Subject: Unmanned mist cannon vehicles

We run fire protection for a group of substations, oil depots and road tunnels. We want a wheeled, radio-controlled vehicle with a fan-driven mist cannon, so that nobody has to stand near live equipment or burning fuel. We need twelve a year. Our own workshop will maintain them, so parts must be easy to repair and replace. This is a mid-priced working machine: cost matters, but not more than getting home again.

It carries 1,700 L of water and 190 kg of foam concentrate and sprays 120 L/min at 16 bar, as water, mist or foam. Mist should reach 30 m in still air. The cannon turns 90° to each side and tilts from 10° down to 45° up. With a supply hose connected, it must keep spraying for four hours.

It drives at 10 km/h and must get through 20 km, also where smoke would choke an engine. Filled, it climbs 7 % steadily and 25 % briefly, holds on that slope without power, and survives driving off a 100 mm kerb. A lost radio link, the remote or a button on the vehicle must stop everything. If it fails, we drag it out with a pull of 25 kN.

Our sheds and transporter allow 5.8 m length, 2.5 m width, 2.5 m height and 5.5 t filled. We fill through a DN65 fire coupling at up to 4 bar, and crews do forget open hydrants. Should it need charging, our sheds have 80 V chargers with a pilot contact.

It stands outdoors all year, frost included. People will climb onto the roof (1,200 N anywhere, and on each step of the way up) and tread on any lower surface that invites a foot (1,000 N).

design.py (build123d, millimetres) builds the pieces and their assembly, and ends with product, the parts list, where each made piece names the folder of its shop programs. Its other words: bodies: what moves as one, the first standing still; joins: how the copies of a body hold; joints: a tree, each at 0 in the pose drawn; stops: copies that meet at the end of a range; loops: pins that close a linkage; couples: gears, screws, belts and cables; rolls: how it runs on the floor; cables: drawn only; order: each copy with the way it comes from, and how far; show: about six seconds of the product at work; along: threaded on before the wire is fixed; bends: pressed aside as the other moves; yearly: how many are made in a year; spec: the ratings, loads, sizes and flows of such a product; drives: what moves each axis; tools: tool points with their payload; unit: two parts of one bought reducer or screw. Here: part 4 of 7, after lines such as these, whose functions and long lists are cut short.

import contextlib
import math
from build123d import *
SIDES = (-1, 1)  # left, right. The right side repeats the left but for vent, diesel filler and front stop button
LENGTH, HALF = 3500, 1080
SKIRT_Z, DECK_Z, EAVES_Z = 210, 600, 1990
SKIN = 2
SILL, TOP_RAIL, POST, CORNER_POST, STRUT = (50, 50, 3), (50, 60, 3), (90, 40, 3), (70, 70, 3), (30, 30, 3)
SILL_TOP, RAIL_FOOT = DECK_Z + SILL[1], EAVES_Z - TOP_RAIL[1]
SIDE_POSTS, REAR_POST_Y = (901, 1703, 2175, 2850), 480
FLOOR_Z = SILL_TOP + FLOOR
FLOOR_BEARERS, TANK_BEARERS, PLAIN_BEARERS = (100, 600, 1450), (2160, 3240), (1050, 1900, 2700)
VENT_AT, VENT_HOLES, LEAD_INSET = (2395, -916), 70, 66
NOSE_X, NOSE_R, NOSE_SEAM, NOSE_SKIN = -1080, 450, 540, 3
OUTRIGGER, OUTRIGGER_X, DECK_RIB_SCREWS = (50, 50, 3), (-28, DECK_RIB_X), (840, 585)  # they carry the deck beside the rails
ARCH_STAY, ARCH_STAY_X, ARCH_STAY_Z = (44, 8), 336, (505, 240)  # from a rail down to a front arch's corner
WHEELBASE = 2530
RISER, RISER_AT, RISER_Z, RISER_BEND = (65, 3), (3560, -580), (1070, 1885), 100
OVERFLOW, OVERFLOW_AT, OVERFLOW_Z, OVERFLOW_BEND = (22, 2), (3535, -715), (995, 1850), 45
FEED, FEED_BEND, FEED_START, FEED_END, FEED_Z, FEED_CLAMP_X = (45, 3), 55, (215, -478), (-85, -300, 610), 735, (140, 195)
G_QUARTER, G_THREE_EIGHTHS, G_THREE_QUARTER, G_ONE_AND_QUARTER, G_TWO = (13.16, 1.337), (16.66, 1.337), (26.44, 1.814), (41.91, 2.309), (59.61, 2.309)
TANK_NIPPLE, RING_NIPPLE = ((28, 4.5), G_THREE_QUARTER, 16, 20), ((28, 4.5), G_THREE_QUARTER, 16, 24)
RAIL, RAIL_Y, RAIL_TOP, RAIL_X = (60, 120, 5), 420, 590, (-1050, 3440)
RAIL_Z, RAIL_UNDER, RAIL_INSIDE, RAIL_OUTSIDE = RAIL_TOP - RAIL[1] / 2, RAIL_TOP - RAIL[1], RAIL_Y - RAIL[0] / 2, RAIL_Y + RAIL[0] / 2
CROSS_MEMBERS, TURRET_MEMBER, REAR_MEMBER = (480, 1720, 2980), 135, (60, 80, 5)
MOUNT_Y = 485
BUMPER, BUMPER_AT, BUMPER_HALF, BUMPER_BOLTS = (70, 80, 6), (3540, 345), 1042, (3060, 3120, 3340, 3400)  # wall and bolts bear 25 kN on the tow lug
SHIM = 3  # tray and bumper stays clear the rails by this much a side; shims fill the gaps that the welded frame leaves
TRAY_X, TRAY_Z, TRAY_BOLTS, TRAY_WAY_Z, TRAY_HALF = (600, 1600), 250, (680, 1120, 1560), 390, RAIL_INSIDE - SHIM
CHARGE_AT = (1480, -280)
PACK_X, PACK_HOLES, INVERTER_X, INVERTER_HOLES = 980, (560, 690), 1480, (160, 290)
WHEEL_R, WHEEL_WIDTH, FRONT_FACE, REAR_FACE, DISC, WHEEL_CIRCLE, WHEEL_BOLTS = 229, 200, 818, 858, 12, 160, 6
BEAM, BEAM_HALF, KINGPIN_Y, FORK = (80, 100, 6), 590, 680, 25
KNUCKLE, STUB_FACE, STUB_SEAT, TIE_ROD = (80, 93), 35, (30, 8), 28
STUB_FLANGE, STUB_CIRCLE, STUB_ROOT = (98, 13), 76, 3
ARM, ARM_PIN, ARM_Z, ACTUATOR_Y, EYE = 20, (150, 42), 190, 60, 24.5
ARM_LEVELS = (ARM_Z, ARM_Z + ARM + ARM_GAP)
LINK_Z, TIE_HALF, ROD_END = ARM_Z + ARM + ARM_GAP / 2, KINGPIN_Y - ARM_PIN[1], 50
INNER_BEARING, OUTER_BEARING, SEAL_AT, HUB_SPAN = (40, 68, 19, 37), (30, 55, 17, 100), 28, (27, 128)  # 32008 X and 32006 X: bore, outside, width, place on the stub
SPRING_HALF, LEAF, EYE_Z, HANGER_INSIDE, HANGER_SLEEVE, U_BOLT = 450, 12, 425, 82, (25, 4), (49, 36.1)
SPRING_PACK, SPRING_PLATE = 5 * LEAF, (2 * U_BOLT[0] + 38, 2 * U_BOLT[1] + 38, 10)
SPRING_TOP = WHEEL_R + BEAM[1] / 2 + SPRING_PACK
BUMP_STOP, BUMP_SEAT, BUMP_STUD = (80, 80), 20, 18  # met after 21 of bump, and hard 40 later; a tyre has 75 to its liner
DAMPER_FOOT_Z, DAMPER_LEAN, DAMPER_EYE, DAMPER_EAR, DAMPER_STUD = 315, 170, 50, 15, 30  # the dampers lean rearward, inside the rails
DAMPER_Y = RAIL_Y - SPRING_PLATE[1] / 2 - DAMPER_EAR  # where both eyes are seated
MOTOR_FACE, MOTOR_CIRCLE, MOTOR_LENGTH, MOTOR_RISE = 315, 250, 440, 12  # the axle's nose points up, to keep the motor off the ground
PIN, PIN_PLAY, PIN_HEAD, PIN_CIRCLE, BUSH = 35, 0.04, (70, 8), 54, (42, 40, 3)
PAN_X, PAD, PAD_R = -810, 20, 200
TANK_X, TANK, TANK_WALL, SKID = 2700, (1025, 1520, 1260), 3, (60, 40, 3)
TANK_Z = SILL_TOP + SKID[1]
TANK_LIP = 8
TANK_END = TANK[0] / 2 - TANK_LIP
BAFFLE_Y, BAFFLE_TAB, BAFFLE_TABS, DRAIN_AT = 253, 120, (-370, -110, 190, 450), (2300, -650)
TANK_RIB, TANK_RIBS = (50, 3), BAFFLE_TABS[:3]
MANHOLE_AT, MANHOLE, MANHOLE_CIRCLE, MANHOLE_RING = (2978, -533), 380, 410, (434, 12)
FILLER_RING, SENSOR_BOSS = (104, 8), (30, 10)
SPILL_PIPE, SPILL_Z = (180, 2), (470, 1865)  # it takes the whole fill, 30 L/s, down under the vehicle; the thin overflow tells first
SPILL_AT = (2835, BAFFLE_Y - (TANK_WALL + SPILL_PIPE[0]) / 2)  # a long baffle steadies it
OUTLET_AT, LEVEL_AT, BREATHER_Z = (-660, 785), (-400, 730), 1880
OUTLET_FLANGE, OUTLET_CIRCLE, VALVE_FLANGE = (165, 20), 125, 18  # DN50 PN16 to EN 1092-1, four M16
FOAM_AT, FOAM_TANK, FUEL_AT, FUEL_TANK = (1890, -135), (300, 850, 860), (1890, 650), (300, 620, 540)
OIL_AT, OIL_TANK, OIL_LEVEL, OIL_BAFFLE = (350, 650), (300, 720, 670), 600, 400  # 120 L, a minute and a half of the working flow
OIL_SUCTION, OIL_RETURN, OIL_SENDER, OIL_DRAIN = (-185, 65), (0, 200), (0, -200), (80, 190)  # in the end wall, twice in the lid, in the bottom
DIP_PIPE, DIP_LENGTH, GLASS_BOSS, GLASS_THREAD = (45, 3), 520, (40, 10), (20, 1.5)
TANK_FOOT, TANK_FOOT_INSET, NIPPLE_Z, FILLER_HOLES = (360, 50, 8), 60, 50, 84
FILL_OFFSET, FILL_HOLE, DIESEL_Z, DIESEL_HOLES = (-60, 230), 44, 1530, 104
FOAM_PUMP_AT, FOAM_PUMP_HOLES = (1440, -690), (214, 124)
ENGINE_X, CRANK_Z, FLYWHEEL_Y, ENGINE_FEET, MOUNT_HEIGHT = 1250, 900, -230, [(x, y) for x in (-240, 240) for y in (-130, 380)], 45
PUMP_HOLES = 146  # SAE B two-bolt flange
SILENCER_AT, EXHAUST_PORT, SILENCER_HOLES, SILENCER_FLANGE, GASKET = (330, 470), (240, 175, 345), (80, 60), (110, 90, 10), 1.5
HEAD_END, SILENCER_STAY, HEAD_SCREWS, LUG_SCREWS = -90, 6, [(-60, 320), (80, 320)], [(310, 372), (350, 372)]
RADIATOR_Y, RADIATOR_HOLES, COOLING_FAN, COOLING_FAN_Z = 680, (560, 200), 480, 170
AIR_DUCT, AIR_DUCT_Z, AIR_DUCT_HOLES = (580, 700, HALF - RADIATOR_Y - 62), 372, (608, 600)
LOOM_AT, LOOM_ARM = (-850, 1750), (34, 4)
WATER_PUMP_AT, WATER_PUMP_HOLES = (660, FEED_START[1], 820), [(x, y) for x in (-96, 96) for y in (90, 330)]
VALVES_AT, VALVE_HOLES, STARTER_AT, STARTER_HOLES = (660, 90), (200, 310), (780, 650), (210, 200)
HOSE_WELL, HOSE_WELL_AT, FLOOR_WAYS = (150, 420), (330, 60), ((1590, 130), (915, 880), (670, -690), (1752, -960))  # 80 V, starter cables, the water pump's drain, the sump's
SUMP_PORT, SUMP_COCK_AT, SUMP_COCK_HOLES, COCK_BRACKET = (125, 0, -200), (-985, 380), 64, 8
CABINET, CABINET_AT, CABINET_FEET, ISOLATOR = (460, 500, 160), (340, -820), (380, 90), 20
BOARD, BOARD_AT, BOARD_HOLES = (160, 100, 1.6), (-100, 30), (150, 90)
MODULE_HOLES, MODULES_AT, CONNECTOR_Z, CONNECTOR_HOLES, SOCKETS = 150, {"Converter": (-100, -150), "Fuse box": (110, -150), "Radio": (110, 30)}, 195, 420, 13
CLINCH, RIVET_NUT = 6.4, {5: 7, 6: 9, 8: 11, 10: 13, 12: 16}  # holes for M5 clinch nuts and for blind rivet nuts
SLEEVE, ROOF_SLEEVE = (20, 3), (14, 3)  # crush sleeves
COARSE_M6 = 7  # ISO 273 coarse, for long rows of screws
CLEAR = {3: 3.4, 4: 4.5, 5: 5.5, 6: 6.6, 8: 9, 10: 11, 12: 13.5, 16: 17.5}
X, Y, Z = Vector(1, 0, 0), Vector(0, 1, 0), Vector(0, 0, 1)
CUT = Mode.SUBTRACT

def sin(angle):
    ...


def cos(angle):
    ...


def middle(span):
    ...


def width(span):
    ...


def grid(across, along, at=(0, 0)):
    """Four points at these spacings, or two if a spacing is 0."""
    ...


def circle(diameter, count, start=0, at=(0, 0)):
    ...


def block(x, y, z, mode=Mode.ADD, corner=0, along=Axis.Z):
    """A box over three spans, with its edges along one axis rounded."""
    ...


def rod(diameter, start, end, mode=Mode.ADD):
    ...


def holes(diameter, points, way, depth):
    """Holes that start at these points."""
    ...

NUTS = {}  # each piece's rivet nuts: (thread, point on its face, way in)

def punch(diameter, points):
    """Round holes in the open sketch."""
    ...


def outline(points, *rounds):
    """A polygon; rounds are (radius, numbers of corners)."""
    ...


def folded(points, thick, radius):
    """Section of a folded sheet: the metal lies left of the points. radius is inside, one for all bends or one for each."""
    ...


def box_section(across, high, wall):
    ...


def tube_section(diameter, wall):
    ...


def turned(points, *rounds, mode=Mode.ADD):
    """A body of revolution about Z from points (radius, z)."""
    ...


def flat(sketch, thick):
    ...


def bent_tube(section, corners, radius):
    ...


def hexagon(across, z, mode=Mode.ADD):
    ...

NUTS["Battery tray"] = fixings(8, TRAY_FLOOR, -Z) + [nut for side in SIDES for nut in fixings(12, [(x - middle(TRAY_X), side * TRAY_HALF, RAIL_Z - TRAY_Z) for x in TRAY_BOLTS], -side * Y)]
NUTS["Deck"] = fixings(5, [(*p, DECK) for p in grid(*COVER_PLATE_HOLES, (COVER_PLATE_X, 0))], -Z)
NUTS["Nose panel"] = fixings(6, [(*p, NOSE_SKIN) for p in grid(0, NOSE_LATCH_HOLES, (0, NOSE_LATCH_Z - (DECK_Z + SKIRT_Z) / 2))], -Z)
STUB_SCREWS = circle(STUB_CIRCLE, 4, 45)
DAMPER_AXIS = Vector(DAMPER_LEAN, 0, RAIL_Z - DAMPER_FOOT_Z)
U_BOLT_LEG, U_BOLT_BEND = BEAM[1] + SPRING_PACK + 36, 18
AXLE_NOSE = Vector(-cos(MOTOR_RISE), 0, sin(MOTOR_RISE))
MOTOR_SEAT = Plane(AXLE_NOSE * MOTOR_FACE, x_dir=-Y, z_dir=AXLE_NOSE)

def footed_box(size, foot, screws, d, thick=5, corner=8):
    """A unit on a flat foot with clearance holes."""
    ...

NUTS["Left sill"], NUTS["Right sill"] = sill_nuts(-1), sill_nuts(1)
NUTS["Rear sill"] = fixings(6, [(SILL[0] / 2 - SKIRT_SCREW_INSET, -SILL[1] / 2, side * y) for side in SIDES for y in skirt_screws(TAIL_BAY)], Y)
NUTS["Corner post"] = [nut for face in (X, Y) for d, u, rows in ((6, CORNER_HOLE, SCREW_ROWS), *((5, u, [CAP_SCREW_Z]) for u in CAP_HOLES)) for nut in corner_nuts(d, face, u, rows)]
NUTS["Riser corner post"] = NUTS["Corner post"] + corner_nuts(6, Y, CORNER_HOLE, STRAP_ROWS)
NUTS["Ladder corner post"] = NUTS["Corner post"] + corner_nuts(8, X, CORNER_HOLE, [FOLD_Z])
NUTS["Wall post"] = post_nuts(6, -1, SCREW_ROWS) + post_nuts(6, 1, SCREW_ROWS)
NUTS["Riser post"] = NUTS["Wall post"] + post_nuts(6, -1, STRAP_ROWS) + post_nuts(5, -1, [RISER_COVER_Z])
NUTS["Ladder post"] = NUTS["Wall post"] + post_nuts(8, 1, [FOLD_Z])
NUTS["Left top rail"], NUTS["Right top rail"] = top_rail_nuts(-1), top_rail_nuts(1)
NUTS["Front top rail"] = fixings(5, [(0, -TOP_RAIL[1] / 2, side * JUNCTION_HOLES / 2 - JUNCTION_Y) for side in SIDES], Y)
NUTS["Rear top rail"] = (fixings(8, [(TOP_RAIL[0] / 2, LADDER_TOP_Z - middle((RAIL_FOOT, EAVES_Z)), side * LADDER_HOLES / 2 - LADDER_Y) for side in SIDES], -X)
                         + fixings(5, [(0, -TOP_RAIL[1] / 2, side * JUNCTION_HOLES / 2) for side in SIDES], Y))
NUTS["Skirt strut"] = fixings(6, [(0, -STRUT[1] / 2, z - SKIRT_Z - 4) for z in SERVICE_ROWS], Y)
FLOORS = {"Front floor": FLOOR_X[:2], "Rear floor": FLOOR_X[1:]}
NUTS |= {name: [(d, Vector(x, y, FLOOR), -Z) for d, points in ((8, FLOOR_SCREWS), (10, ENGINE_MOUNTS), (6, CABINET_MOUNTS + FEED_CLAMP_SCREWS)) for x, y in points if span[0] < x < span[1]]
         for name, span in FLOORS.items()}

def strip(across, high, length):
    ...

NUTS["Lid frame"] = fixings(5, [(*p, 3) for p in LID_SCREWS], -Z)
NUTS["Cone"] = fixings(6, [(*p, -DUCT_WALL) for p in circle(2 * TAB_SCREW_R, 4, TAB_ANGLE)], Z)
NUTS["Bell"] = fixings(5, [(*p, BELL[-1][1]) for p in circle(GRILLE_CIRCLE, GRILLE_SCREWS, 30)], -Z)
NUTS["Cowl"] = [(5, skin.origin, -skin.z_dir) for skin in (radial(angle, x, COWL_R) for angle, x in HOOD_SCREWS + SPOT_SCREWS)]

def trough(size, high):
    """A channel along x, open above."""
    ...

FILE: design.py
def make_tank_bottom():
    with BuildPart() as part:
        trough(TANK, TANK[2] / 2)
        holes(TANK_NIPPLE[0][0], [(DRAIN_AT[0] - TANK_X, DRAIN_AT[1])], Z, TANK_WALL)  # the drain nipple is let in flush
        holes(SPILL_PIPE[0], [(SPILL_AT[0] - TANK_X, SPILL_AT[1])], Z, TANK_WALL)
    return part.part


def make_tank_top():
    """The same channel, turned over about x."""
    at = (MANHOLE_AT[0] - TANK_X, -MANHOLE_AT[1])
    with BuildPart() as part:
        trough(TANK, TANK[2] / 2)
        holes(MANHOLE, [at], Z, TANK_WALL)
        holes(18, [(VENT_AT[0] - TANK_X, TANK[1] / 2, TANK_Z + TANK[2] - BREATHER_Z)], -Y, TANK_WALL)
    return part.part


def tank_plate(pattern, play=0, slotted=True):
    """Across the water tank, seen from behind; the origin lies on the tank's underside."""
    with BuildPart() as part:
        with BuildSketch():
            with Locations((0, TANK[2] / 2)):
                RectangleRounded(TANK[1] - 2 * TANK_WALL - play, TANK[2] - 2 * TANK_WALL, 4)
            for d, points in pattern:
                punch(d, [(y, z - TANK_Z) for y, z in points])
            if slotted:
                with Locations(*((side * BAFFLE_Y, TANK[2] / 2 + z) for side in SIDES for z in BAFFLE_TABS)):
                    Rectangle(TANK_WALL + 0.4, BAFFLE_TAB + 0.4, mode=CUT)
        extrude(amount=TANK_WALL / 2, both=True)
    return part.part


def make_tank_front():
    return tank_plate([(56, [OUTLET_AT]), (12, [LEVEL_AT])])


def make_tank_back():
    return tank_plate([(RISER[0] + 10, [(RISER_AT[1], RISER_Z[1])]), (OVERFLOW[0] + 10, [(OVERFLOW_AT[1], OVERFLOW_Z[1])])])


def make_cross_baffle():
    z = TANK_Z + TANK[2] / 2
    return tank_plate([(380, [(k * 2 * BAFFLE_Y, z) for k in (-1, 0, 1)]), (120, [p for y in (-640, 0, 640) for p in grid(0, TANK[2] - 30, (y, z))])], play=3, slotted=False)


def make_long_baffle():
    """Its tabs pass through an end wall, and are welded from outside."""
    with BuildPart() as part:
        with BuildSketch():
            Rectangle(TANK_END - TANK_WALL, TANK[2] - 2 * TANK_WALL)
            with Locations(*((TANK_END / 2, z) for z in BAFFLE_TABS)):
                Rectangle(TANK_WALL, BAFFLE_TAB)
            punch(120, grid(0, TANK[2] - 30))
            punch(240, grid(0, 500))
        extrude(amount=TANK_WALL / 2, both=True)
    return part.part


def make_tank_rib():
    """It stands on edge across an end wall, over the baffles' tabs."""
    return strip(*TANK_RIB, TANK[1] - 2 * TANK_WALL - 2)


def make_spill_pipe():
    return flat(tube_section(*SPILL_PIPE), width(SPILL_Z))


def make_tank_skid():
    with BuildPart() as part:
        extrude(box_section(*SKID), width(TANK_BEARERS) / 2 + 30, both=True)
        holes(SLEEVE[0], [(0, -SKID[1] / 2, x - TANK_X) for x in TANK_BEARERS], Y, SKID[1])
    return part.part


OUTLET_SCREWS = circle(OUTLET_CIRCLE, 4, 45)


def make_outlet_flange():
    return seat_ring(OUTLET_FLANGE, 54, 16, OUTLET_SCREWS)


def seat_ring(ring, bore, d, screws):
    """Welded on a tank, whose wall closes the tapped holes."""
    with BuildPart() as part:
        with BuildSketch():
            add(tube_section(ring[0], (ring[0] - bore) / 2))
            punch(d, screws)
        extrude(amount=ring[1])
    return part.part


MANHOLE_SCREWS = circle(MANHOLE_CIRCLE, 6, 30)


def make_manhole_ring():
    return seat_ring(MANHOLE_RING, MANHOLE, 6, MANHOLE_SCREWS)


def make_filler_ring():
    return seat_ring(FILLER_RING, 56, 5, grid(0, FILLER_HOLES))


def make_sensor_boss():
    return flat(tube_section(SENSOR_BOSS[0], SENSOR_BOSS[0] / 2 - 5), SENSOR_BOSS[1])


COCK_SOCKET, COCK_LENGTH = 12, 62


def cock_body():
    """G3/4 to a hose tail. The origin lies on the end of the nipple that it is screwed on."""
    r = G_THREE_QUARTER[0] / 2
    turned([(7.5, 0), (r, 0), (r, -COCK_SOCKET), (16, -COCK_SOCKET), (16, 4), (19, 8), (19, 32), (12, 38), (12, COCK_LENGTH), (7.5, COCK_LENGTH)])
    hexagon(32, (0, 4))
    holes(15, [(0, 0)], Z, 4)


def make_drain_cock():
    with BuildPart() as part:
        cock_body()
        block((-6, 6), (-30, -15), (14, 26))
        block((-28, 28), (-34, -28), (12, 28), corner=5, along=Axis.Y)
    return part.part


def make_fuel_valve():
    with BuildPart() as part:
        cock_body()
        rod(20, (0, 15, 20), (0, 26, 20))
        block((-18, 18), (24, 62), (2, 38), corner=6, along=Axis.Y)  # coil
    return part.part


def make_tank_valve():
    with BuildPart() as part:
        turned([(25, 0), (OUTLET_FLANGE[0] / 2, 0), (OUTLET_FLANGE[0] / 2, VALVE_FLANGE), (36, VALVE_FLANGE), (36, 40), (40, 50), (40, 95), (30, 105), (30, 140), (25, 140)])
        block((-12, 12), (34, 70), (60, 85))
        block((-45, 45), (70, 150), (30, 115), corner=10, along=Axis.Y)  # actuator
        holes(18, OUTLET_SCREWS, Z, VALVE_FLANGE)
    return part.part


def make_manhole():
    with BuildPart() as part:
        turned([(0, 0), (217, 0), (217, 5), (192, 5), (188, 24), (0, 28)])
        block((-70, 70), (-10, 10), (20, 38), corner=6)
        holes(CLEAR[6], MANHOLE_SCREWS, Z, 5)
    return part.part


def make_grommet(tube):
    r = tube[0] / 2
    with BuildPart() as part:
        turned([(0.97 * r, -9), (r + 5.4, -9), (r + 5.4, 0), (r + 11, 0), (r + 11, 5), (0.97 * r, 5)])
    return part.part


def make_level_sensor():
    with BuildPart() as part:
        rod(10, (0, 0, -9), (0, 0, 0))
        hexagon(22, (0, 10))
        rod(22, (0, 0, 10), (0, 0, 55))
    return part.part


def small_trough(size):
    with BuildPart() as part:
        trough(size, size[2] - TANK_WALL)
    return part.part


def small_end(size, *ports):
    """ports: (diameter, points)."""
    half = size[1] / 2 - TANK_WALL
    with BuildPart() as part:
        with BuildSketch():
            add(outline([(-half, TANK_WALL), (half, TANK_WALL), (half, size[2] - TANK_WALL), (-half, size[2] - TANK_WALL)], (4, (0, 1))))
            for bore, points in ports:
                punch(bore, points)
        extrude(amount=TANK_WALL / 2, both=True)
    return part.part


def small_lid(size, *ports):
    with BuildPart() as part:
        with BuildSketch():
            RectangleRounded(*size[:2], 2)
            for bore, points in ((56, [(0, 0)]), *ports):
                punch(bore, points)
        extrude(amount=TANK_WALL)
    return part.part


FOAM_PORTS, FUEL_PORTS = [(-200, NIPPLE_Z)], [(-200, NIPPLE_Z), (-200, FUEL_TANK[2] - 120)]
LEAK_PORTS = [(y, 420) for y in (130, 60)]  # of the pump and the fan motor, under the oil and behind the baffle


def make_foam_trough():
    return small_trough(FOAM_TANK)


def make_foam_end():
    return small_end(FOAM_TANK)


def make_foam_port_end():
    return small_end(FOAM_TANK, (18, FOAM_PORTS))


def make_foam_lid():
    return small_lid(FOAM_TANK, (FILL_HOLE, [FILL_OFFSET]))


def make_fuel_trough():
    return small_trough(FUEL_TANK)


def make_fuel_end():
    return small_end(FUEL_TANK)


def make_fuel_port_end():
    return small_end(FUEL_TANK, (18, FUEL_PORTS))


def make_fuel_lid():
    return small_lid(FUEL_TANK, (FILL_HOLE, [FILL_OFFSET]))


def make_oil_trough():
    with BuildPart() as part:
        add(small_trough(OIL_TANK))
        holes(GLASS_THREAD[0], [(0, OIL_TANK[1] / 2, OIL_LEVEL)], -Y, TANK_WALL)
        holes(18, [OIL_DRAIN], Z, TANK_WALL)
    return part.part


def make_oil_end():
    return small_end(OIL_TANK)


def make_oil_port_end():
    return small_end(OIL_TANK, (50, [OIL_SUCTION]), (18, LEAK_PORTS))


def make_oil_lid():
    return small_lid(OIL_TANK, (56, [OIL_SENDER]), (36, [OIL_RETURN]))


def make_oil_baffle():
    """Returning oil sheds its air as it rises over it. The cut corners let the tank drain."""
    half, cut = OIL_TANK[0] / 2 - TANK_LIP - TANK_WALL / 2, 25
    with BuildPart() as part:
        extrude(outline([(cut - half, 0), (half - cut, 0), (half, cut), (half, OIL_BAFFLE), (-half, OIL_BAFFLE), (-half, cut)]), TANK_WALL / 2, both=True)
    return part.part


def make_dip_pipe():
    """It hangs from the lid, and its slanted mouth lies deep in the oil. The small hole stops it siphoning."""
    with BuildPart() as part:
        extrude(tube_section(*DIP_PIPE), -DIP_LENGTH - DIP_PIPE[0])
        split(bisect_by=Plane((0, 0, -DIP_LENGTH), z_dir=(-sin(45), 0, cos(45))))
        holes(3, [(DIP_PIPE[0] / 2, 0, -40)], -X, 2 * DIP_PIPE[1])
    return part.part


def make_glass_boss():
    return flat(tube_section(GLASS_BOSS[0], (GLASS_BOSS[0] - GLASS_THREAD[0]) / 2), GLASS_BOSS[1])


def make_level_glass():
    with BuildPart() as part:
        rod(GLASS_THREAD[0], (0, 0, -9), (0, 0, 0))
        hexagon(27, (0, 8))
        holes(15, [(0, 0, 8)], -Z, 2)
    return part.part


SUCTION_SOCKET, SUCTION_COCK = 20, 140


def make_suction_cock():
    """The origin lies on the end of its nipple."""
    r = G_TWO[0] / 2
    with BuildPart() as part:
        turned([(24.5, 0), (r, 0), (r, -SUCTION_SOCKET), (37, -SUCTION_SOCKET), (37, 8), (45, 18), (45, 70), (36, 80), (36, 92), (28, 96), (28, SUCTION_COCK), (24.5, SUCTION_COCK)])
        rod(22, (0, 40, 44), (0, 58, 44))
        block((-12, 12), (54, 60), (30, 180), corner=5, along=Axis.Y)
    return part.part


def make_tank_foot():
    with BuildPart() as part:
        with BuildSketch():
            RectangleRounded(*TANK_FOOT[:2], 6)
            punch(CLEAR[8], grid(TANK_FOOT[0] - 26, 0))
        extrude(amount=TANK_FOOT[2])
    return part.part


def make_filler_cap():
    with BuildPart() as part:
        turned([(0, -40), (26, -40), (26, 0), (52, 0), (52, 4), (28, 4), (28, 22), (34, 22), (34, 44), (0, 47)])
        holes(CLEAR[5], grid(0, FILLER_HOLES), Z, 4)
    return part.part


DIESEL_NECK = Vector(0, -sin(45), -cos(45))


def make_diesel_filler():
    """Its origin lies on the wall, with y up and z outward; the neck runs in and down."""
    with BuildPart() as part:
        rod(50, DIESEL_NECK * -50, DIESEL_NECK * 100)
        rod(64, DIESEL_NECK * -62, DIESEL_NECK * -40)  # cap
        rod(DIESEL_HOLES + 22, (0, 0, 0), (0, 0, 3))
        holes(44, [DIESEL_NECK * -40], DIESEL_NECK, 140)
        holes(CLEAR[5], grid(DIESEL_HOLES, 0), Z, 3)
    return part.part


def make_level_sender():
    with BuildPart() as part:
        turned([(0, -15), (24, -15), (24, 0), (52, 0), (52, 4), (30, 4), (30, 26), (26, 30), (0, 30)])
        holes(CLEAR[5], grid(0, FILLER_HOLES), Z, 4)
    return part.part


def make_oil_sender():
    with BuildPart() as part:
        add(make_level_sender())
        rod(14, (0, 0, -300), (0, 0, 0))
    return part.part


# ---------------------------------------------------------------- engine and pumps

ENGINE_FOOT_Z = FLOOR_Z + MOUNT_HEIGHT - CRANK_Z
EXHAUST_FACE = Plane(EXHAUST_PORT, x_dir=Y, z_dir=X)
EXHAUST_SCREWS = [EXHAUST_FACE.from_local_coords(p) for p in grid(*SILENCER_HOLES)]
STAY_SCREWS, SILENCER_SCREWS = ([(x, HEAD_END, z) for x, z in points] for points in (HEAD_SCREWS, LUG_SCREWS))


def make_engine():
    """Four cylinders in line; the origin lies on the crankshaft, which runs along y."""
    with BuildPart() as part:
        block((-140, 140), (-100, 450), (-90, 260), corner=20)
        block((-110, 110), (-60, 420), (-215, -90), corner=30, along=Axis.Y)  # sump
        rod(38, Vector(SUMP_PORT) - 50 * X, SUMP_PORT)
        block((-115, 115), (HEAD_END, 440), (260, 380), corner=12)
        block((-75, 75), (-75, 425), (370, 450), corner=25, along=Axis.Y)  # rocker cover
        rod(400, (0, FLYWHEEL_Y + 10, 0), (0, -100, 0))  # SAE 4 flywheel housing
        rod(220, (0, FLYWHEEL_Y, 0), (0, -100, 0))
        rod(160, (0, 450, 0), (0, 490, 0))
        rod(120, (0, 450, COOLING_FAN_Z), (0, 530, COOLING_FAN_Z))
        rod(COOLING_FAN, (0, 530, COOLING_FAN_Z), (0, 570, COOLING_FAN_Z))
        rod(130, (-195, 280, 190), (-195, 440, 190))  # alternator
        rod(100, (-180, -100, 20), (-180, 110, 20))  # starter
        block((-215, -130), (60, 270), (100, 230), corner=10)  # injection pump
        rod(70, (140, -50, 320), (140, 400, 320))  # exhaust manifold
        block((130, EXHAUST_PORT[0]), (115, 235), (295, 430), corner=15, along=Axis.X)  # turbocharger
        rod(170, (-150, -40, 500), (-150, 300, 500))  # air cleaner
        rod(60, (-150, 200, 470), (-90, 200, 330))
        for u, y in ENGINE_FEET:
            side = math.copysign(1, u)
            block(sorted((side * 130, u + side * 30)), (y - 35, y + 35), (ENGINE_FOOT_Z, ENGINE_FOOT_Z + 12))
            block(sorted((side * 130, side * 150)), (y - 35, y + 35), (ENGINE_FOOT_Z, -50))
        holes(CLEAR[10], [(*p, ENGINE_FOOT_Z) for p in ENGINE_FEET], Z, 12)
        holes(12, [(u, FLYWHEEL_Y, 0) for u, _ in grid(PUMP_HOLES, 0)], Y, 26)
        holes(101.7, [(0, FLYWHEEL_Y, 0)], Y, 12)
        holes(8, EXHAUST_SCREWS, -X, 18)
        holes(8, STAY_SCREWS, Y, 24)
        holes(46, [EXHAUST_PORT], -X, 50)
        holes(G_THREE_QUARTER[0], [SUMP_PORT], -X, 20)
    return part.part


def exhaust_flange():
    with BuildSketch() as sketch:
        RectangleRounded(*SILENCER_FLANGE[:2], 12)
        punch(46, [(0, 0)])
        punch(CLEAR[8], grid(*SILENCER_HOLES))
    return sketch.sketch


def make_exhaust_gasket():
    return flat(exhaust_flange(), GASKET)


def make_silencer():
    """In the engine's coordinates. It stands on its inlet pipe, and on a lug at its far end."""
    (x, z), (face, y, low) = SILENCER_AT, EXHAUST_PORT
    with BuildPart() as part:
        rod(140, (x, -200, z), (x, 260, z))
        rod(50, (x, -260, z), (x, -200, z))
        extrude(EXHAUST_FACE.offset(GASKET) * exhaust_flange(), SILENCER_FLANGE[2])
        add(bent_tube(tube_section(50, 2), [(face + GASKET + SILENCER_FLANGE[2], y, low), (x, y, low), (x, y, z)], 50))
        block((x - 38, x + 38), (HEAD_END, HEAD_END + 12), (LUG_SCREWS[0][1] - 18, z - 40), corner=8, along=Axis.Y)
        holes(8, SILENCER_SCREWS, Y, 12)
    return part.part


def make_silencer_stay():
    """From the cylinder head's end to the silencer's lug: stiff against its weight, it gives as the hot can grows."""
    (back, low), (front, high) = HEAD_SCREWS[0], LUG_SCREWS[1]
    with BuildPart() as part:
        with BuildSketch():
            add(outline([(back - 22, low - 35), (110, low - 35), (front + 20, high - 22), (front + 20, high + 20), (250, high + 20), (back - 22, low + 30)], (10, range(6))))
            punch(CLEAR[8], HEAD_SCREWS + LUG_SCREWS)
        extrude(amount=SILENCER_STAY)
    return part.part


SUMP_TAIL = (0, 70, 19)


def make_sump_cock():
    """Behind the left service panel, over open ground. Its origin lies on its bracket, with y up."""
    out = SUMP_TAIL[2]
    with BuildPart() as part:
        footed_box((34, 46, 34), (SUMP_COCK_HOLES + 18, 24), grid(SUMP_COCK_HOLES, 0), 6, corner=4)
        rod(28, (0, -50, out), SUMP_TAIL)
        rod(32, (0, -56, out), (0, -40, out))  # cap
        rod(12, (0, 0, 34), (0, 0, 42))
        block((-22, 22), (-7, 7), (42, 48), corner=5)
    return part.part


def make_cock_bracket():
    """Its origin lies at the cock; it reaches along -x to a skirt strut."""
    reach = HALF - SKIN - STRUT[1] + SUMP_COCK_AT[0]
    with BuildPart() as part:
        with BuildSketch():
            add(outline([(-reach, -20), (45, -20), (45, 20), (-reach, 20)], (8, (1, 2))))
            punch(6, grid(SUMP_COCK_HOLES, 0))
        extrude(amount=-COCK_BRACKET)
    return part.part


def make_oil_pump():
    """Along z from its flange."""
    with BuildPart() as part:
        with BuildSketch():
            SlotOverall(PUMP_HOLES + 34, 60)
            Circle(62)
        extrude(amount=16)
        rod(101.6, (0, 0, -9), (0, 0, 0))
        rod(110, (0, 0, 16), (0, 0, 70))
        block((-56, 56), (-75, 75), (70, 250), corner=20)
        block((-35, 35), (70, 115), (140, 240), corner=6)  # load-sensing regulator
        holes(CLEAR[12], grid(PUMP_HOLES, 0), Z, 16)
    return part.part


AIR_DUCT_SCREWS = [(x, 60, z) for x, z in grid(*AIR_DUCT_HOLES, (0, AIR_DUCT_Z))]


def make_radiator():
    """The engine's fan runs in the ring of its shroud, with three quarters of its width and 12 of room for the engine to shake."""
    fan = CRANK_Z + COOLING_FAN_Z - FLOOR_Z
    with BuildPart() as part:
        block((-320, 320), (-60, 60), (8, 740), corner=15, along=Axis.Y)
        block((-270, 270), (-100, -60), (150, 690), corner=60, along=Axis.Y)  # shroud
        rod(COOLING_FAN + 36, (0, -140, fan), (0, -100, fan))
        holes(COOLING_FAN + 24, [(0, -140, fan)], Y, 80)
        rod(50, (0, 0, 740), (0, 0, 765))
        for x, _ in grid(RADIATOR_HOLES[0], 0):
            block((x - 25, x + 25), (-118, 118), (0, 10))
        for z in range(70, 690, 40):
            block((-280, 280), (54, 60), (z, z + 25), CUT)
        holes(CLEAR[8], grid(*RADIATOR_HOLES), Z, 10)
        holes(6, AIR_DUCT_SCREWS, -Y, 14)
    return part.part


def make_air_duct():
    """One of two like halves, along z from the radiator to the vent panel. Fresh air comes up from under the body, round the water tank."""
    (across, high, long), bend = AIR_DUCT, SKIN + 2.5
    with BuildPart() as part:
        extrude(Plane.XY.offset(bend + 1) * folded([(across / 2, SKIN - high / 2), (across / 2, high / 2), (-across / 2, high / 2)], SKIN, 2.5), long - bend - 1, dir=Z)
        extrude(Plane.XZ * folded([(across / 2, 20), (across / 2, SKIN), (across / 2 + 28, SKIN)][::-1], SKIN, 2.5), high / 2 - 10, both=True)
        holes(COARSE_M6, grid(0, AIR_DUCT_HOLES[1], (AIR_DUCT_HOLES[0] / 2, 0)), Z, SKIN)
    return part.part


PUMP_OUTLET, PUMP_DRAIN = (-150, 0, FEED_Z - WATER_PUMP_AT[2]), (0, -66, -108)


def make_water_pump():
    """Two stages on a hydraulic motor; the origin lies in the volute, the shaft along y."""
    foot = FLOOR_Z - WATER_PUMP_AT[2]
    with BuildPart() as part:
        rod(250, (0, -50, 0), (0, 50, 0))
        rod(130, (0, 50, 0), (0, 220, 0))
        block((-60, 60), (220, 370), (-60, 60), corner=15, along=Axis.Y)
        block((-110, 110), (70, 350), (foot, foot + 10), corner=10)
        block((-20, 20), (90, 300), (foot, -50))
        rod(84, (0, -80, 0), (0, -50, 0))
        rod(64, (0, 0, PUMP_OUTLET[2]), PUMP_OUTLET)
        rod(G_THREE_QUARTER[0], (0, 0, PUMP_DRAIN[2]), PUMP_DRAIN)
        holes(15, [PUMP_DRAIN], Y, 30)
        holes(60, [(0, -80, 0)], Y, 26)
        holes(48, [PUMP_OUTLET], X, 24)
        holes(CLEAR[8], [(*p, foot) for p in WATER_PUMP_HOLES], Z, 10)
    return part.part


def make_strainer():
    with BuildPart() as part:
        turned([(25, -22), (30, -22), (30, 0), (42, 0), (42, 80), (30, 85), (30, 115), (25, 115)])
        rod(70, (0, 38, 40), (0, 150, 40))
    return part.part


def make_proportioner():
    with BuildPart() as part:
        turned([(19, -20), (24, -20), (24, 0), (32, 0), (32, 90), (22.5, 95), (22.5, 120), (19, 120)])
        block((-24, 24), (26, 95), (20, 70), corner=6, along=Axis.Y)  # check valve and flow meter
    return part.part


FOAM_PUMP_IN, FOAM_PUMP_OUT = (60, 75, TANK_FOOT[2] + NIPPLE_Z), (-120, 0, TANK_FOOT[2] + NIPPLE_Z)


def make_foam_pump():
    with BuildPart() as part:
        footed_box((180, 100, 120), (240, 150), grid(*FOAM_PUMP_HOLES), 8, 10, 20)
        rod(20, Vector(FOAM_PUMP_IN) - 30 * Y, FOAM_PUMP_IN)
        rod(20, Vector(FOAM_PUMP_OUT) + 35 * X, FOAM_PUMP_OUT)
    return part.part


def make_valve_bank():
    with BuildPart() as part:
        footed_box((170, 280, 130), (230, 340), grid(*VALVE_HOLES), 8, 10)
        for y in range(-105, 106, 70):
            block((-45, 45), (y - 24, y + 24), (130, 185), corner=4)
            rod(42, (-100, y, 160), (100, y, 160))  # solenoids
        rod(76, (0, 140, 70), (0, 240, 70))  # filter
    return part.part


def make_starter_battery():
    with BuildPart() as part:
        footed_box((175, 280, 190), (240, 240), grid(*STARTER_HOLES), 8, 10)
        for _, y in grid(0, 220):
            rod(18, (50, y, 190), (50, y, 208))
    return part.part


# ---------------------------------------------------------------- control cabinet

CABINET_LID_SCREWS = (-150, 150)
MODULE_SCREWS = [p for at in MODULES_AT.values() for p in grid(MODULE_HOLES, 0, at)] + grid(CONNECTOR_HOLES, 0, (0, CONNECTOR_Z))
SOCKET_X = [30 * (k - (SOCKETS - 1) / 2) for k in range(SOCKETS)]


def make_cabinet():
    """Its origin lies at the middle of its back, with y up and z toward the lid."""
    # The bend reliefs at the back corners are welded shut with the corner angles
    (w, h, deep), relief = CABINET, SKIN + 3
    with BuildPart() as part:
        extrude(Plane.XZ * folded([(-w / 2, deep), (-w / 2, 0), (w / 2, 0), (w / 2, deep)], SKIN, 2.5), h / 2 - relief, both=True)
        extrude(Plane.YZ * folded([(-h / 2, deep), (-h / 2, 0), (h / 2, 0), (h / 2, deep)], SKIN, 2.5), w / 2 - relief, both=True)
        block((-195, 195), (CONNECTOR_Z - 17, CONNECTOR_Z + 17), (0, SKIN), CUT, 5)
        holes(CLINCH, MODULE_SCREWS, Z, SKIN)
        holes(4.2, grid(*BOARD_HOLES, BOARD_AT), Z, SKIN)
        holes(CLINCH, [(-w / 2, y, deep - 12) for y in CABINET_LID_SCREWS], X, w)
        holes(CLEAR[6], [(x, -h / 2, z) for x, z in grid(*CABINET_FEET, (0, deep / 2))], Y, SKIN)
    return part.part


def make_cabinet_lid():
    half, deep = CABINET[0] / 2 + SKIN + 0.1, CABINET[2]
    with BuildPart() as part:
        extrude(Plane.XZ * folded([(half, deep - 24), (half, deep + 4.5), (-half, deep + 4.5), (-half, deep - 24)], SKIN, 2.5), CABINET[1] / 2, both=True)
        holes(CLEAR[5], [(-half, y, deep - 12) for y in CABINET_LID_SCREWS], X, 2 * half)
    return part.part


def make_cabinet_corner():
    with BuildPart() as part:
        extrude(folded([(0, 22), (0, 0), (22, 0)], SKIN, 2.5), CABINET[2] - SKIN - 2.5, dir=Z)
    return part.part


def make_cabinet_gasket():
    """The walls' edges squeeze it from 3.5 to 2.5."""
    with BuildPart() as part:
        with BuildSketch():
            RectangleRounded(*CABINET[:2], 2)
            RectangleRounded(CABINET[0] - 24, CABINET[1] - 24, 4, mode=CUT)
        extrude(amount=3.5)
    return part.part


def make_control_board():
    with BuildPart() as part:
        with BuildSketch():
            Rectangle(*BOARD[:2])
            punch(3.2, grid(*BOARD_HOLES))
        extrude(amount=BOARD[2])
    return part.part

def make_standoff():
    return flat(tube_section(4.2, 0.6), 8)


def make_module(high):
    with BuildPart() as part:
        footed_box((130, 110, high), (170, 60), grid(MODULE_HOLES, 0), 5, 3, 6)
    return part.part


def make_connector_panel():
    with BuildPart() as part:
        footed_box((400, 44, 20), (436, 44), grid(CONNECTOR_HOLES, 0), 5, 3, 4)
        for x in SOCKET_X:
            rod(24, (x, 0, -30), (x, 0, 0))
    return part.part


# ---------------------------------------------------------------- places, joins and order of assembly

PLACE, BODIES, JOINS, ORDER, SHUTTER_SETS = {}, {"frame": []}, [], [], []
bench = [(Location(), "frame", ORDER)]  # place, body and steps of each group that is being built
HERE, FLIP, HAND = Location(), Rot(180, 0, 0), {-1: "left", 1: "right"}


def at(point, z=Z, x=None):
    return Location(Plane(Vector(point), x_dir=x, z_dir=z))


def lengthwise(*point):
    return at(point, X, Y)


def crosswise(*point):
    return at(point, -Y, X)


def upright(x, y, z, turn=0):
    return Location((x, y, z), (0, 0, turn))


def side_wall(side, x, z, out=0):
    return at((x, side * (HALF + out), z), side * Y, -side * X)


def front_wall(y, z, out=0):
    return at((-out, y, z), -X, -Y)


def rear_wall(y, z, out=0):
    return lengthwise(LENGTH + out, y, z)


def level(points, z, place=HERE):
    return [place * Pos(*p, z) for p in points]


def under(points, z, place=HERE):
    return [place * Pos(*p, z) * FLIP for p in points]


def heading(place, way=Z):
    return [round(v, 6) + 0.0 for v in (place * Pos(way)).position - place.position]


def spot(place, *point):
    return [round(v, 3) + 0.0 for v in (place * Pos(*point)).position]


def lay(name, *places, body=None):
    """Notes copies of a piece and gives their names."""
    frame, own, _ = bench[-1]
    known = PLACE.setdefault(name, [])
    names = [f"{name}-{len(known) + k + 1}" for k in range(len(places))]
    known += [frame * place for place in places]
    BODIES.setdefault(body or own, []).extend(names)
    return names


def approach(frame, way, travel):
    """travel: a length along the way, or a list of straight moves."""
    return {"path": [heading(frame, move) for move in travel]} if isinstance(travel, list) else {"from": heading(frame, way), "travel": travel}


def step(names, way=Z, travel=300):
    frame, _, steps = bench[-1]
    steps.append({"put": names, **approach(frame, way, travel)})
    return names


def put(name, *places, way=None, travel=300, body=None, **joins):
    """Fits copies from one way, or each along its own z. joins: weld, press, glue and so on, to the copies named."""
    names, lots = lay(name, *places, body=body), {}
    for copy, place in zip(names, places):
        lots.setdefault(tuple(way or heading(place)), []).append(copy)
    for direction, lot in lots.items():
        step(lot, Vector(direction), travel)
    JOINS.extend([copy, other, how] for how, others in joins.items() for copy in names for other in others)
    return names


def screws(size, places, lock=True, stainless=False, **words):
    """Button heads are stainless, and so are wetted and hot screws."""
    kind, size = size.split()
    return put(f"{kind} screw {size}" + ", A2" * (stainless or kind == "Button") + ", thread lock" * lock, *places, **{"travel": int(size.split("x")[1]) + 4, **words})


def nuts(d, places, **words):
    return put(f"Lock nut M{d}", *places, travel=2 * d, **words)


def clinch(places, sheet, thick=SKIN):
    """Clinch nuts behind a sheet; places: on its front face, looking out."""
    put("Clinch nut", *(place * Pos(0, 0, -thick) * FLIP for place in places), travel=10, press=sheet)


def rivet_nuts(d, places, tube):
    put(f"Rivet nut M{d}", *places, travel=3 * d, crimp=tube)


def set_nuts(*names):
    """The rivet nuts of all copies of these pieces."""
    own = bench[-1][0].inverse()
    for name in names:
        for k, place in enumerate(PLACE[name], 1):
            for size in sorted({d for d, _, _ in NUTS[name]}):
                rivet_nuts(size, [own * place * at(point, -way) for d, point, way in NUTS[name] if d == size], [f"{name}-{k}"])


@contextlib.contextmanager
def group(name, place=HERE, way=Z, travel=300, body=None):
    """What is built aside, about its own place, and then fitted as one."""
    frame, own, steps = bench[-1]
    bench.append((frame * place, body or own, []))
    yield
    name = f"{name} {sum(s.get('group', '').rpartition(' ')[0] == name for s in ORDER) + 1}"
    ORDER.append({"group": name, "steps": bench.pop()[2]})
    steps.append({"put": ["@" + name], **approach(frame * place, way, travel)})


def clinched(name, place, holes, **words):
    """A sheet that gets its clinch nuts on the bench."""
    with group(name.lower(), way=Vector(heading(place)), **words):
        clinch(holes, put(name, place))


def lamp(place, housing, spacing, lenses):
    """Screwed from behind its panel."""
    parts = step(lay(housing, place) + [copy for name, x in lenses for copy in lay(name, place * Pos(x, 0))], Vector(heading(place)), 60)
    JOINS.extend([lens, parts[0], "glue"] for lens in parts[1:])
    screws("Button M5x10", under(grid(spacing, 0), -SKIN, place))


def weld_frame():
    rail = put("Frame rail", lengthwise(middle(RAIL_X), -RAIL_Y, RAIL_Z), way=Z)
    across = put("Cross member", *(crosswise(x, 0, RAIL_Z) for x in CROSS_MEMBERS), way=Y, weld=rail)
    turret = put("Cross member", *(crosswise(PAN_X + end * TURRET_MEMBER, 0, RAIL_Z) for end in SIDES), way=Y, weld=rail)
    rails = rail + put("Frame rail", lengthwise(middle(RAIL_X), RAIL_Y, RAIL_Z), way=Y, weld=across + turret)
    rear = put("Rear member", crosswise(RAIL_X[1] + REAR_MEMBER[0] / 2, 0, RAIL_TOP - REAR_MEMBER[1] / 2), way=X, weld=rails)
    put("Tail plate", lengthwise(RAIL_X[1] + 10, 0, RAIL_TOP - REAR_MEMBER[1]), way=-Z, weld=rear)
    put("Turret pad", Pos(PAN_X, 0, RAIL_TOP), weld=turret)
    put("Torque pin", Pos(PAN_X - TURRET_MEMBER, 0, RAIL_UNDER) * FLIP, travel=60, weld=turret[:1])
    ledge = put("Deck ledge", Pos(0, 0, RAIL_TOP), weld=rails)
    nose = put("Nose panel", front_wall(0, middle((SKIRT_Z, DECK_Z)), -NOSE_X - NOSE_SKIN), weld=ledge)
    for side, rail in zip(SIDES, rails):
        put("Rail sleeve", *(at((x, side * RAIL_INSIDE, RAIL_Z), side * Y) for x in TRAY_BOLTS + BUMPER_BOLTS), travel=80, weld=[rail])
        put("Body mount", *(upright(x, side * RAIL_Y, RAIL_TOP, 90 - 90 * side) for x in FLOOR_BEARERS + TANK_BEARERS + PLAIN_BEARERS), weld=[rail])
        put("Spring hanger", *(Pos(x + end * SPRING_HALF, side * RAIL_Y, RAIL_UNDER) for x in (0, WHEELBASE) for end in SIDES), way=-Z, weld=[rail])
        put("Bump seat", *(Pos(x, side * RAIL_Y, RAIL_UNDER - BUMP_SEAT) for x in (0, WHEELBASE)), way=-Z, weld=[rail])
        put("Damper stud", *(at((x + DAMPER_LEAN, side * DAMPER_Y, RAIL_Z), side * Y) for x in (0, WHEELBASE)), travel=120, weld=[rail])
        corner = put("Nose corner", Location((0, 0, middle((SKIRT_Z, DECK_Z))), (90 + 90 * side, 0, 0)), way=side * Y - X, weld=ledge + nose)
        braces = put("Outrigger", *(at((x, side * RAIL_OUTSIDE, RAIL_TOP - OUTRIGGER[1] / 2), side * Y, X) for x in OUTRIGGER_X), travel=700, weld=[rail] + ledge)
        braces += put("Arch stay", *(at((end * ARCH_STAY_X, side * RAIL_OUTSIDE, ARCH_STAY_Z[0]), side * X, side * Y) for end in SIDES), way=-Z, weld=[rail])
        arch = put("Front arch panel", side_wall(side, 0, SKIRT_Z, -NOSE_SKIN), weld=ledge + corner + braces)
        put("Arch liner", side_wall(side, 0, SKIRT_Z, -NOSE_SKIN), way=-Z, travel=400, weld=arch)
    set_nuts("Nose panel")


def hang_springs(x):
    for side in SIDES:
        put("Bump stop", Pos(x, side * RAIL_Y, RAIL_UNDER - BUMP_SEAT) * FLIP, travel=40)
        put("Leaf spring", Pos(x, side * RAIL_Y, WHEEL_R + BEAM[1] / 2), way=-Z)
        pins = [at((x + end * SPRING_HALF, side * (RAIL_Y + HANGER_INSIDE / 2 + 6), EYE_Z), side * Y) for end in SIDES]
        put("Hanger sleeve", pins[1] * Pos(0, 0, -HANGER_INSIDE - 6), way=-Z, travel=60)
        screws("Hex M16x120", pins, lock=False)
        nuts(16, [pin * Pos(0, 0, -HANGER_INSIDE - 12) * FLIP for pin in pins])


def clamp_axle(x):
    for side in SIDES:
        y, foot = side * RAIL_Y, Vector(x, side * DAMPER_Y, DAMPER_FOOT_Z)
        between_rails = [(0, -side * 150, 0), (100, 0, 0), (0, 0, 400)]
        with group("spring plate", travel=[(0, 0, 15), *between_rails]):
            put("Damper ear", at(foot, side * Y, -side * X), way=-side * Y, weld=put("Spring plate", Pos(x, y, SPRING_TOP)))
        put("U-bolt", *level(grid(0, 2 * U_BOLT[1], (x, y)), WHEEL_R - BEAM[1] / 2 - 6), way=-Z, travel=U_BOLT_LEG + 20)
        nuts(12, level(grid(2 * U_BOLT[0], 2 * U_BOLT[1], (x, y)), SPRING_TOP + SPRING_PLATE[2]))
        put("Damper", at(foot - side * Y * DAMPER_EYE / 2, DAMPER_AXIS, Y.cross(DAMPER_AXIS)), travel=between_rails)
        screws("Hex M12x70", [at(end - side * Y * DAMPER_EYE, -side * Y) for end in (foot, foot + DAMPER_AXIS)], travel=between_rails)


def build_front_hub(side, stub):
    inner, outer = Pos(0, 0, INNER_BEARING[3]), Pos(0, 0, OUTER_BEARING[3] + OUTER_BEARING[2]) * FLIP
    wheel, knuckle = f"{HAND[side]} front wheel", f"{HAND[side]} knuckle"
    with group("front hub", stub, body=wheel):
        hub = put("Front hub", HERE)
        cup = lay("Inner bearing cup", inner)
        step(cup + lay("Inner bearing cone", inner, body=knuckle), -Z, 80)
        JOINS.append([*cup, *hub, "press"])
        put("Hub seal", Pos(0, 0, SEAL_AT), way=-Z, travel=40, press=hub)
    cup = lay("Outer bearing cup", stub * outer, body=wheel)
    step(cup + lay("Outer bearing cone", stub * outer), -Y, 80)
    JOINS.append([*cup, *hub, "press"])
    put("Hub washer", stub * outer * FLIP, travel=40)
    put("Hub nut", stub * outer * FLIP * Pos(0, 0, 4), travel=40)
    put("Hub cap", stub * Pos(0, 0, HUB_SPAN[1]) * FLIP, way=Vector(heading(stub)), travel=40, body=wheel, press=hub)


def build_front_axle():
    beam = put("Axle beam", crosswise(0, 0, WHEEL_R), way=Z)
    forks = {side: upright(0, side * KINGPIN_Y, WHEEL_R, 90 + 90 * side) for side in SIDES}
    put("Fork plate", *(fork * Pos(0, 0, BEAM[1] / 2) for fork in forks.values()), weld=beam)
    put("Fork plate", *(fork * Pos(0, 0, -BEAM[1] / 2 - FORK) for fork in forks.values()), way=-Z, weld=beam)
    put("Actuator bracket", *(Pos(-ARM_PIN[0], ACTUATOR_Y, z) for z in ARM_LEVELS), way=-X, weld=beam)
    put("Lock stop", *(Location((0, side * KINGPIN_Y, z + ARM / 2), (90 + 90 * side, 0, 0)) for side in SIDES for z in ARM_LEVELS), way=X, weld=beam)
    for side, fork in forks.items():
        with group("knuckle", fork, -Y, body=f"{HAND[side]} knuckle"):
            knuckle, stub = put("Knuckle", HERE), at((0, -STUB_FACE, 0), -Y, X)
            for end in (SIDES if side < 0 else [-1]):
                put("Steering arm", *(Location((0, 0, z + ARM / 2 - WHEEL_R), (0, 90 - 90 * end, 0)) for z in ARM_LEVELS), way=end * X, weld=knuckle)
            for end in SIDES:
                put("Bush", at((0, 0, end * KNUCKLE[1] / 2), -end * Z), way=end * Z, travel=60, press=knuckle)
            put("Grease nipple", at((0, KNUCKLE[0] / 2, 0), Y, X), travel=12)
            put("Stub axle", stub, travel=30)
            screws("Cap M12x30", level(STUB_SCREWS, STUB_FLANGE[1], stub))
            build_front_hub(side, stub)
        pin = fork * Location((0, 0, BEAM[1] / 2 + FORK), (0, 180, 0))
        put("Kingpin", pin, way=Z, travel=200)
        screws("Cap M6x20", under(circle(PIN_CIRCLE, 3, 90), -PIN_HEAD[1], pin))
    with group("tie rod", Pos(ARM_PIN[0], 0, LINK_Z), X, body="tie rod"):
        put("Tie rod", crosswise(0, 0, 0), way=Z)
        for side in SIDES:
            put("Rod end", at((0, side * TIE_HALF, 0), -side * Y, side * X), way=side * Y, travel=50)
    step(lay("Steering actuator", at((-ARM_PIN[0], ACTUATOR_Y, LINK_Z), -Y, -X), body="steering actuator") + lay("Steering rod", at((-ARM_PIN[0], -TIE_HALF, LINK_Z), Y, -X), body="steering rod"), -X)
    for x, y, body in ((ARM_PIN[0], -TIE_HALF, "left knuckle"), (ARM_PIN[0], TIE_HALF, "right knuckle"), (-ARM_PIN[0], -TIE_HALF, "left knuckle"), (-ARM_PIN[0], ACTUATOR_Y, "frame")):
        put("Link pin", Pos(x, y, ARM_Z), travel=100, body=body)
        nuts(16, under([(x, y)], ARM_Z), body=body)


MOTOR = Pos(WHEELBASE, 0, WHEEL_R) * Location(MOTOR_SEAT)


def build_rear_axle():
    hubs = [copy for side in SIDES for copy in lay("Rear hub", at((WHEELBASE, side * REAR_FACE, WHEEL_R), side * Y, X), body=f"{HAND[side]} rear wheel")]
    step(lay("Drive axle", Pos(WHEELBASE, 0, WHEEL_R)) + hubs[:1] + lay("Axle pinion", MOTOR, body="traction rotor"))
    step(hubs[1:], Y, REAR_FACE)
    step(lay("Traction motor", MOTOR) + lay("Traction rotor", MOTOR, body="traction rotor"), AXLE_NOSE, 100)
    screws("Cap M12x30", level(circle(MOTOR_CIRCLE, 4, 45), 16, MOTOR))


def build_chassis():
    weld_frame()
    for x, face, name, build in ((0, FRONT_FACE, "front", build_front_axle), (WHEELBASE, REAR_FACE, "rear", build_rear_axle)):
        hang_springs(x)
        with group(f"{name} axle", way=-Z, travel=500):
            build()
        clamp_axle(x)
        for side in SIDES:
            wheel, body = at((x, side * face, WHEEL_R), side * Y, X), f"{HAND[side]} {name} wheel"
            step(lay("Wheel", wheel, body=body) + lay("Tyre", wheel, body=body), side * Y, 400)
            screws("Hex M16x30", level(circle(WHEEL_CIRCLE, WHEEL_BOLTS), DISC, wheel), body=body)
    on_rails = lambda bolts, y: [at((x, side * y, RAIL_Z), side * Y, -side * X) for side in SIDES for x in bolts]
    with group("bumper", way=-Z, travel=400):
        bar = put("Bumper", crosswise(BUMPER_AT[0], 0, BUMPER_AT[1]), way=Z)
        put("Bumper cap", *(at((BUMPER_AT[0], side * BUMPER_HALF, BUMPER_AT[1]), side * Y, X) for side in SIDES), weld=bar)
        put("Bumper stay", *(crosswise(BUMPER_AT[0] - BUMPER[0] / 2, side * (RAIL_OUTSIDE + SHIM + 5) + 5, BUMPER_AT[1]) for side in SIDES), way=-X, weld=bar)
        put("Tow lug", crosswise(BUMPER_AT[0], 0, BUMPER_AT[1] - BUMPER[1] / 2), way=-Z, weld=bar)
    put("Frame shim", *on_rails(BUMPER_BOLTS, RAIL_OUTSIDE), way=-Z, travel=100)
    screws("Hex M12x90", on_rails(BUMPER_BOLTS, RAIL_OUTSIDE + SHIM + 10))
    nuts(12, [place * FLIP for place in on_rails(BUMPER_BOLTS, RAIL_INSIDE)])
    with group("battery", way=-Z, travel=400):
        tray = put("Battery tray", Pos(middle(TRAY_X), 0, TRAY_Z))
        set_nuts("Battery tray")
        put("Tray grommet", at((INVERTER_X, 4 - TRAY_HALF, TRAY_WAY_Z), Y), travel=20, press=tray)
        for name, centre, spacing in (("Battery pack", (PACK_X, 0), PACK_HOLES), ("Inverter", (INVERTER_X, 0), INVERTER_HOLES), ("Charge contactor", CHARGE_AT, (MODULE_HOLES, 0))):
            put(name, Pos(*centre, TRAY_Z + 4), travel=400)
            screws("Cap M8x25", level(grid(*spacing, centre), TRAY_Z + 9))
    put("Frame shim", *on_rails(TRAY_BOLTS, TRAY_HALF), way=-Z, travel=100)
    screws("Hex M12x90", on_rails(TRAY_BOLTS, RAIL_OUTSIDE))


# Each corner with its x, y and the turn that brings the front left one there
CORNERS = [(0, -HALF, 0), (LENGTH, -HALF, 90), (LENGTH, HALF, 180), (0, HALF, 270)]


def weld_body():
    sill_z, rail_z, inset = DECK_Z + SILL[1] / 2, RAIL_FOOT + TOP_RAIL[1] / 2, SILL[0] / 2
    left = put("Left sill", lengthwise(LENGTH / 2, inset - HALF, sill_z), way=Z)
    bearers = put("Bolted bearer", *(crosswise(x, 0, sill_z) for x in FLOOR_BEARERS + TANK_BEARERS), way=Y, weld=left)
    for bearer, x in zip(bearers, FLOOR_BEARERS + TANK_BEARERS):
        put("Bearer sleeve", *level(grid(0, 2 * MOUNT_Y, (x, 0)), DECK_Z), travel=80, weld=[bearer])
    bearers += put("Bearer", *(crosswise(x, 0, sill_z) for x in PLAIN_BEARERS), way=Y, weld=left)
    right = put("Right sill", lengthwise(LENGTH / 2, HALF - inset, sill_z), way=Y, weld=bearers)
    for name, span in FLOORS.items():
        put(name, Pos(0, 0, SILL_TOP), weld=[copy for copy, x in zip(bearers, FLOOR_BEARERS + TANK_BEARERS + PLAIN_BEARERS) if span[0] <= x <= span[1]])
    corners = [put(name, upright(x, y, DECK_Z, turn) * Pos(CORNER_POST[0] / 2, CORNER_POST[1] / 2), weld=sill)[0]
               for name, (x, y, turn), sill in zip(("Corner post", "Riser corner post", "Ladder corner post", "Corner post"), CORNERS, (left, left, right, right))]
    front = put("Front sill", crosswise(inset, 0, sill_z), way=-X, weld=corners[::3])
    rear = put("Rear sill", crosswise(LENGTH - inset, 0, sill_z), way=X, weld=corners[1:3])
    posts = put("Wall post", upright(POST[1] / 2, 0, SILL_TOP, 270), weld=front)
    put("Front top rail", crosswise(inset, 0, rail_z), way=Z, weld=posts + corners[::3])
    posts = [put(name, upright(LENGTH - POST[1] / 2, side * REAR_POST_Y, SILL_TOP, 90), weld=rear)[0] for name, side in zip(("Riser post", "Ladder post"), SIDES)]
    put("Rear top rail", crosswise(LENGTH - inset, 0, rail_z), way=Z, weld=posts + corners[1:3])
    for side, sill, ends in zip(SIDES, (left, right), (corners[:2], corners[2:])):
        posts = put("Wall post", *(upright(x, side * (HALF - POST[1] / 2), SILL_TOP, 90 + 90 * side) for x in SIDE_POSTS), weld=sill)
        if side < 0:
            arms = [put("Loom arm", lengthwise(x, *LOOM_AT), way=Y, weld=[post]) for x, post in zip(SIDE_POSTS, posts)]
        put(f"{HAND[side].title()} top rail", at((LENGTH / 2, side * (HALF - inset), rail_z), -side * X, -side * Y), way=Z, weld=posts + ends)
        struts = put("Skirt strut", *(upright(x, side * (HALF - SKIN - STRUT[1] / 2), SKIRT_Z + 4, 90 + 90 * side) for x in SERVICE_SCREWS), way=-Z, weld=sill)
        if side < 0:
            put("Cock bracket", SUMP_COCK, way=Y, weld=struts[:1])
        arch = put("Rear arch skirt", side_wall(side, WHEELBASE, SKIRT_Z), weld=sill)
        put("Arch liner", side_wall(side, WHEELBASE, SKIRT_Z, -SKIN), way=-Z, travel=400, weld=arch)
    set_nuts("Left sill", "Right sill", "Rear sill", "Corner post", "Riser corner post", "Ladder corner post", "Wall post", "Riser post", "Ladder post", "Left top rail", "Right top rail", "Front top rail",
             "Rear top rail", "Skirt strut", *FLOORS)
    for x, arm in zip(SIDE_POSTS, arms):
        put("Loom grommet", lengthwise(x, *LOOM_AT), travel=20, press=arm)
    for name, span in FLOORS.items():
        put("Floor grommet", *level([way for way in FLOOR_WAYS if span[0] < way[0] < span[1]], FLOOR_Z), travel=20, press=[f"{name}-1"])


def tank_tap(nipple, valve, place, wall):
    """place: on the wall, looking out."""
    _, _, run, plain = TANK_NIPPLE
    put(nipple, place * Pos(0, 0, plain), travel=40, weld=wall)
    put(valve, place * Pos(0, 0, plain + run), travel=40)
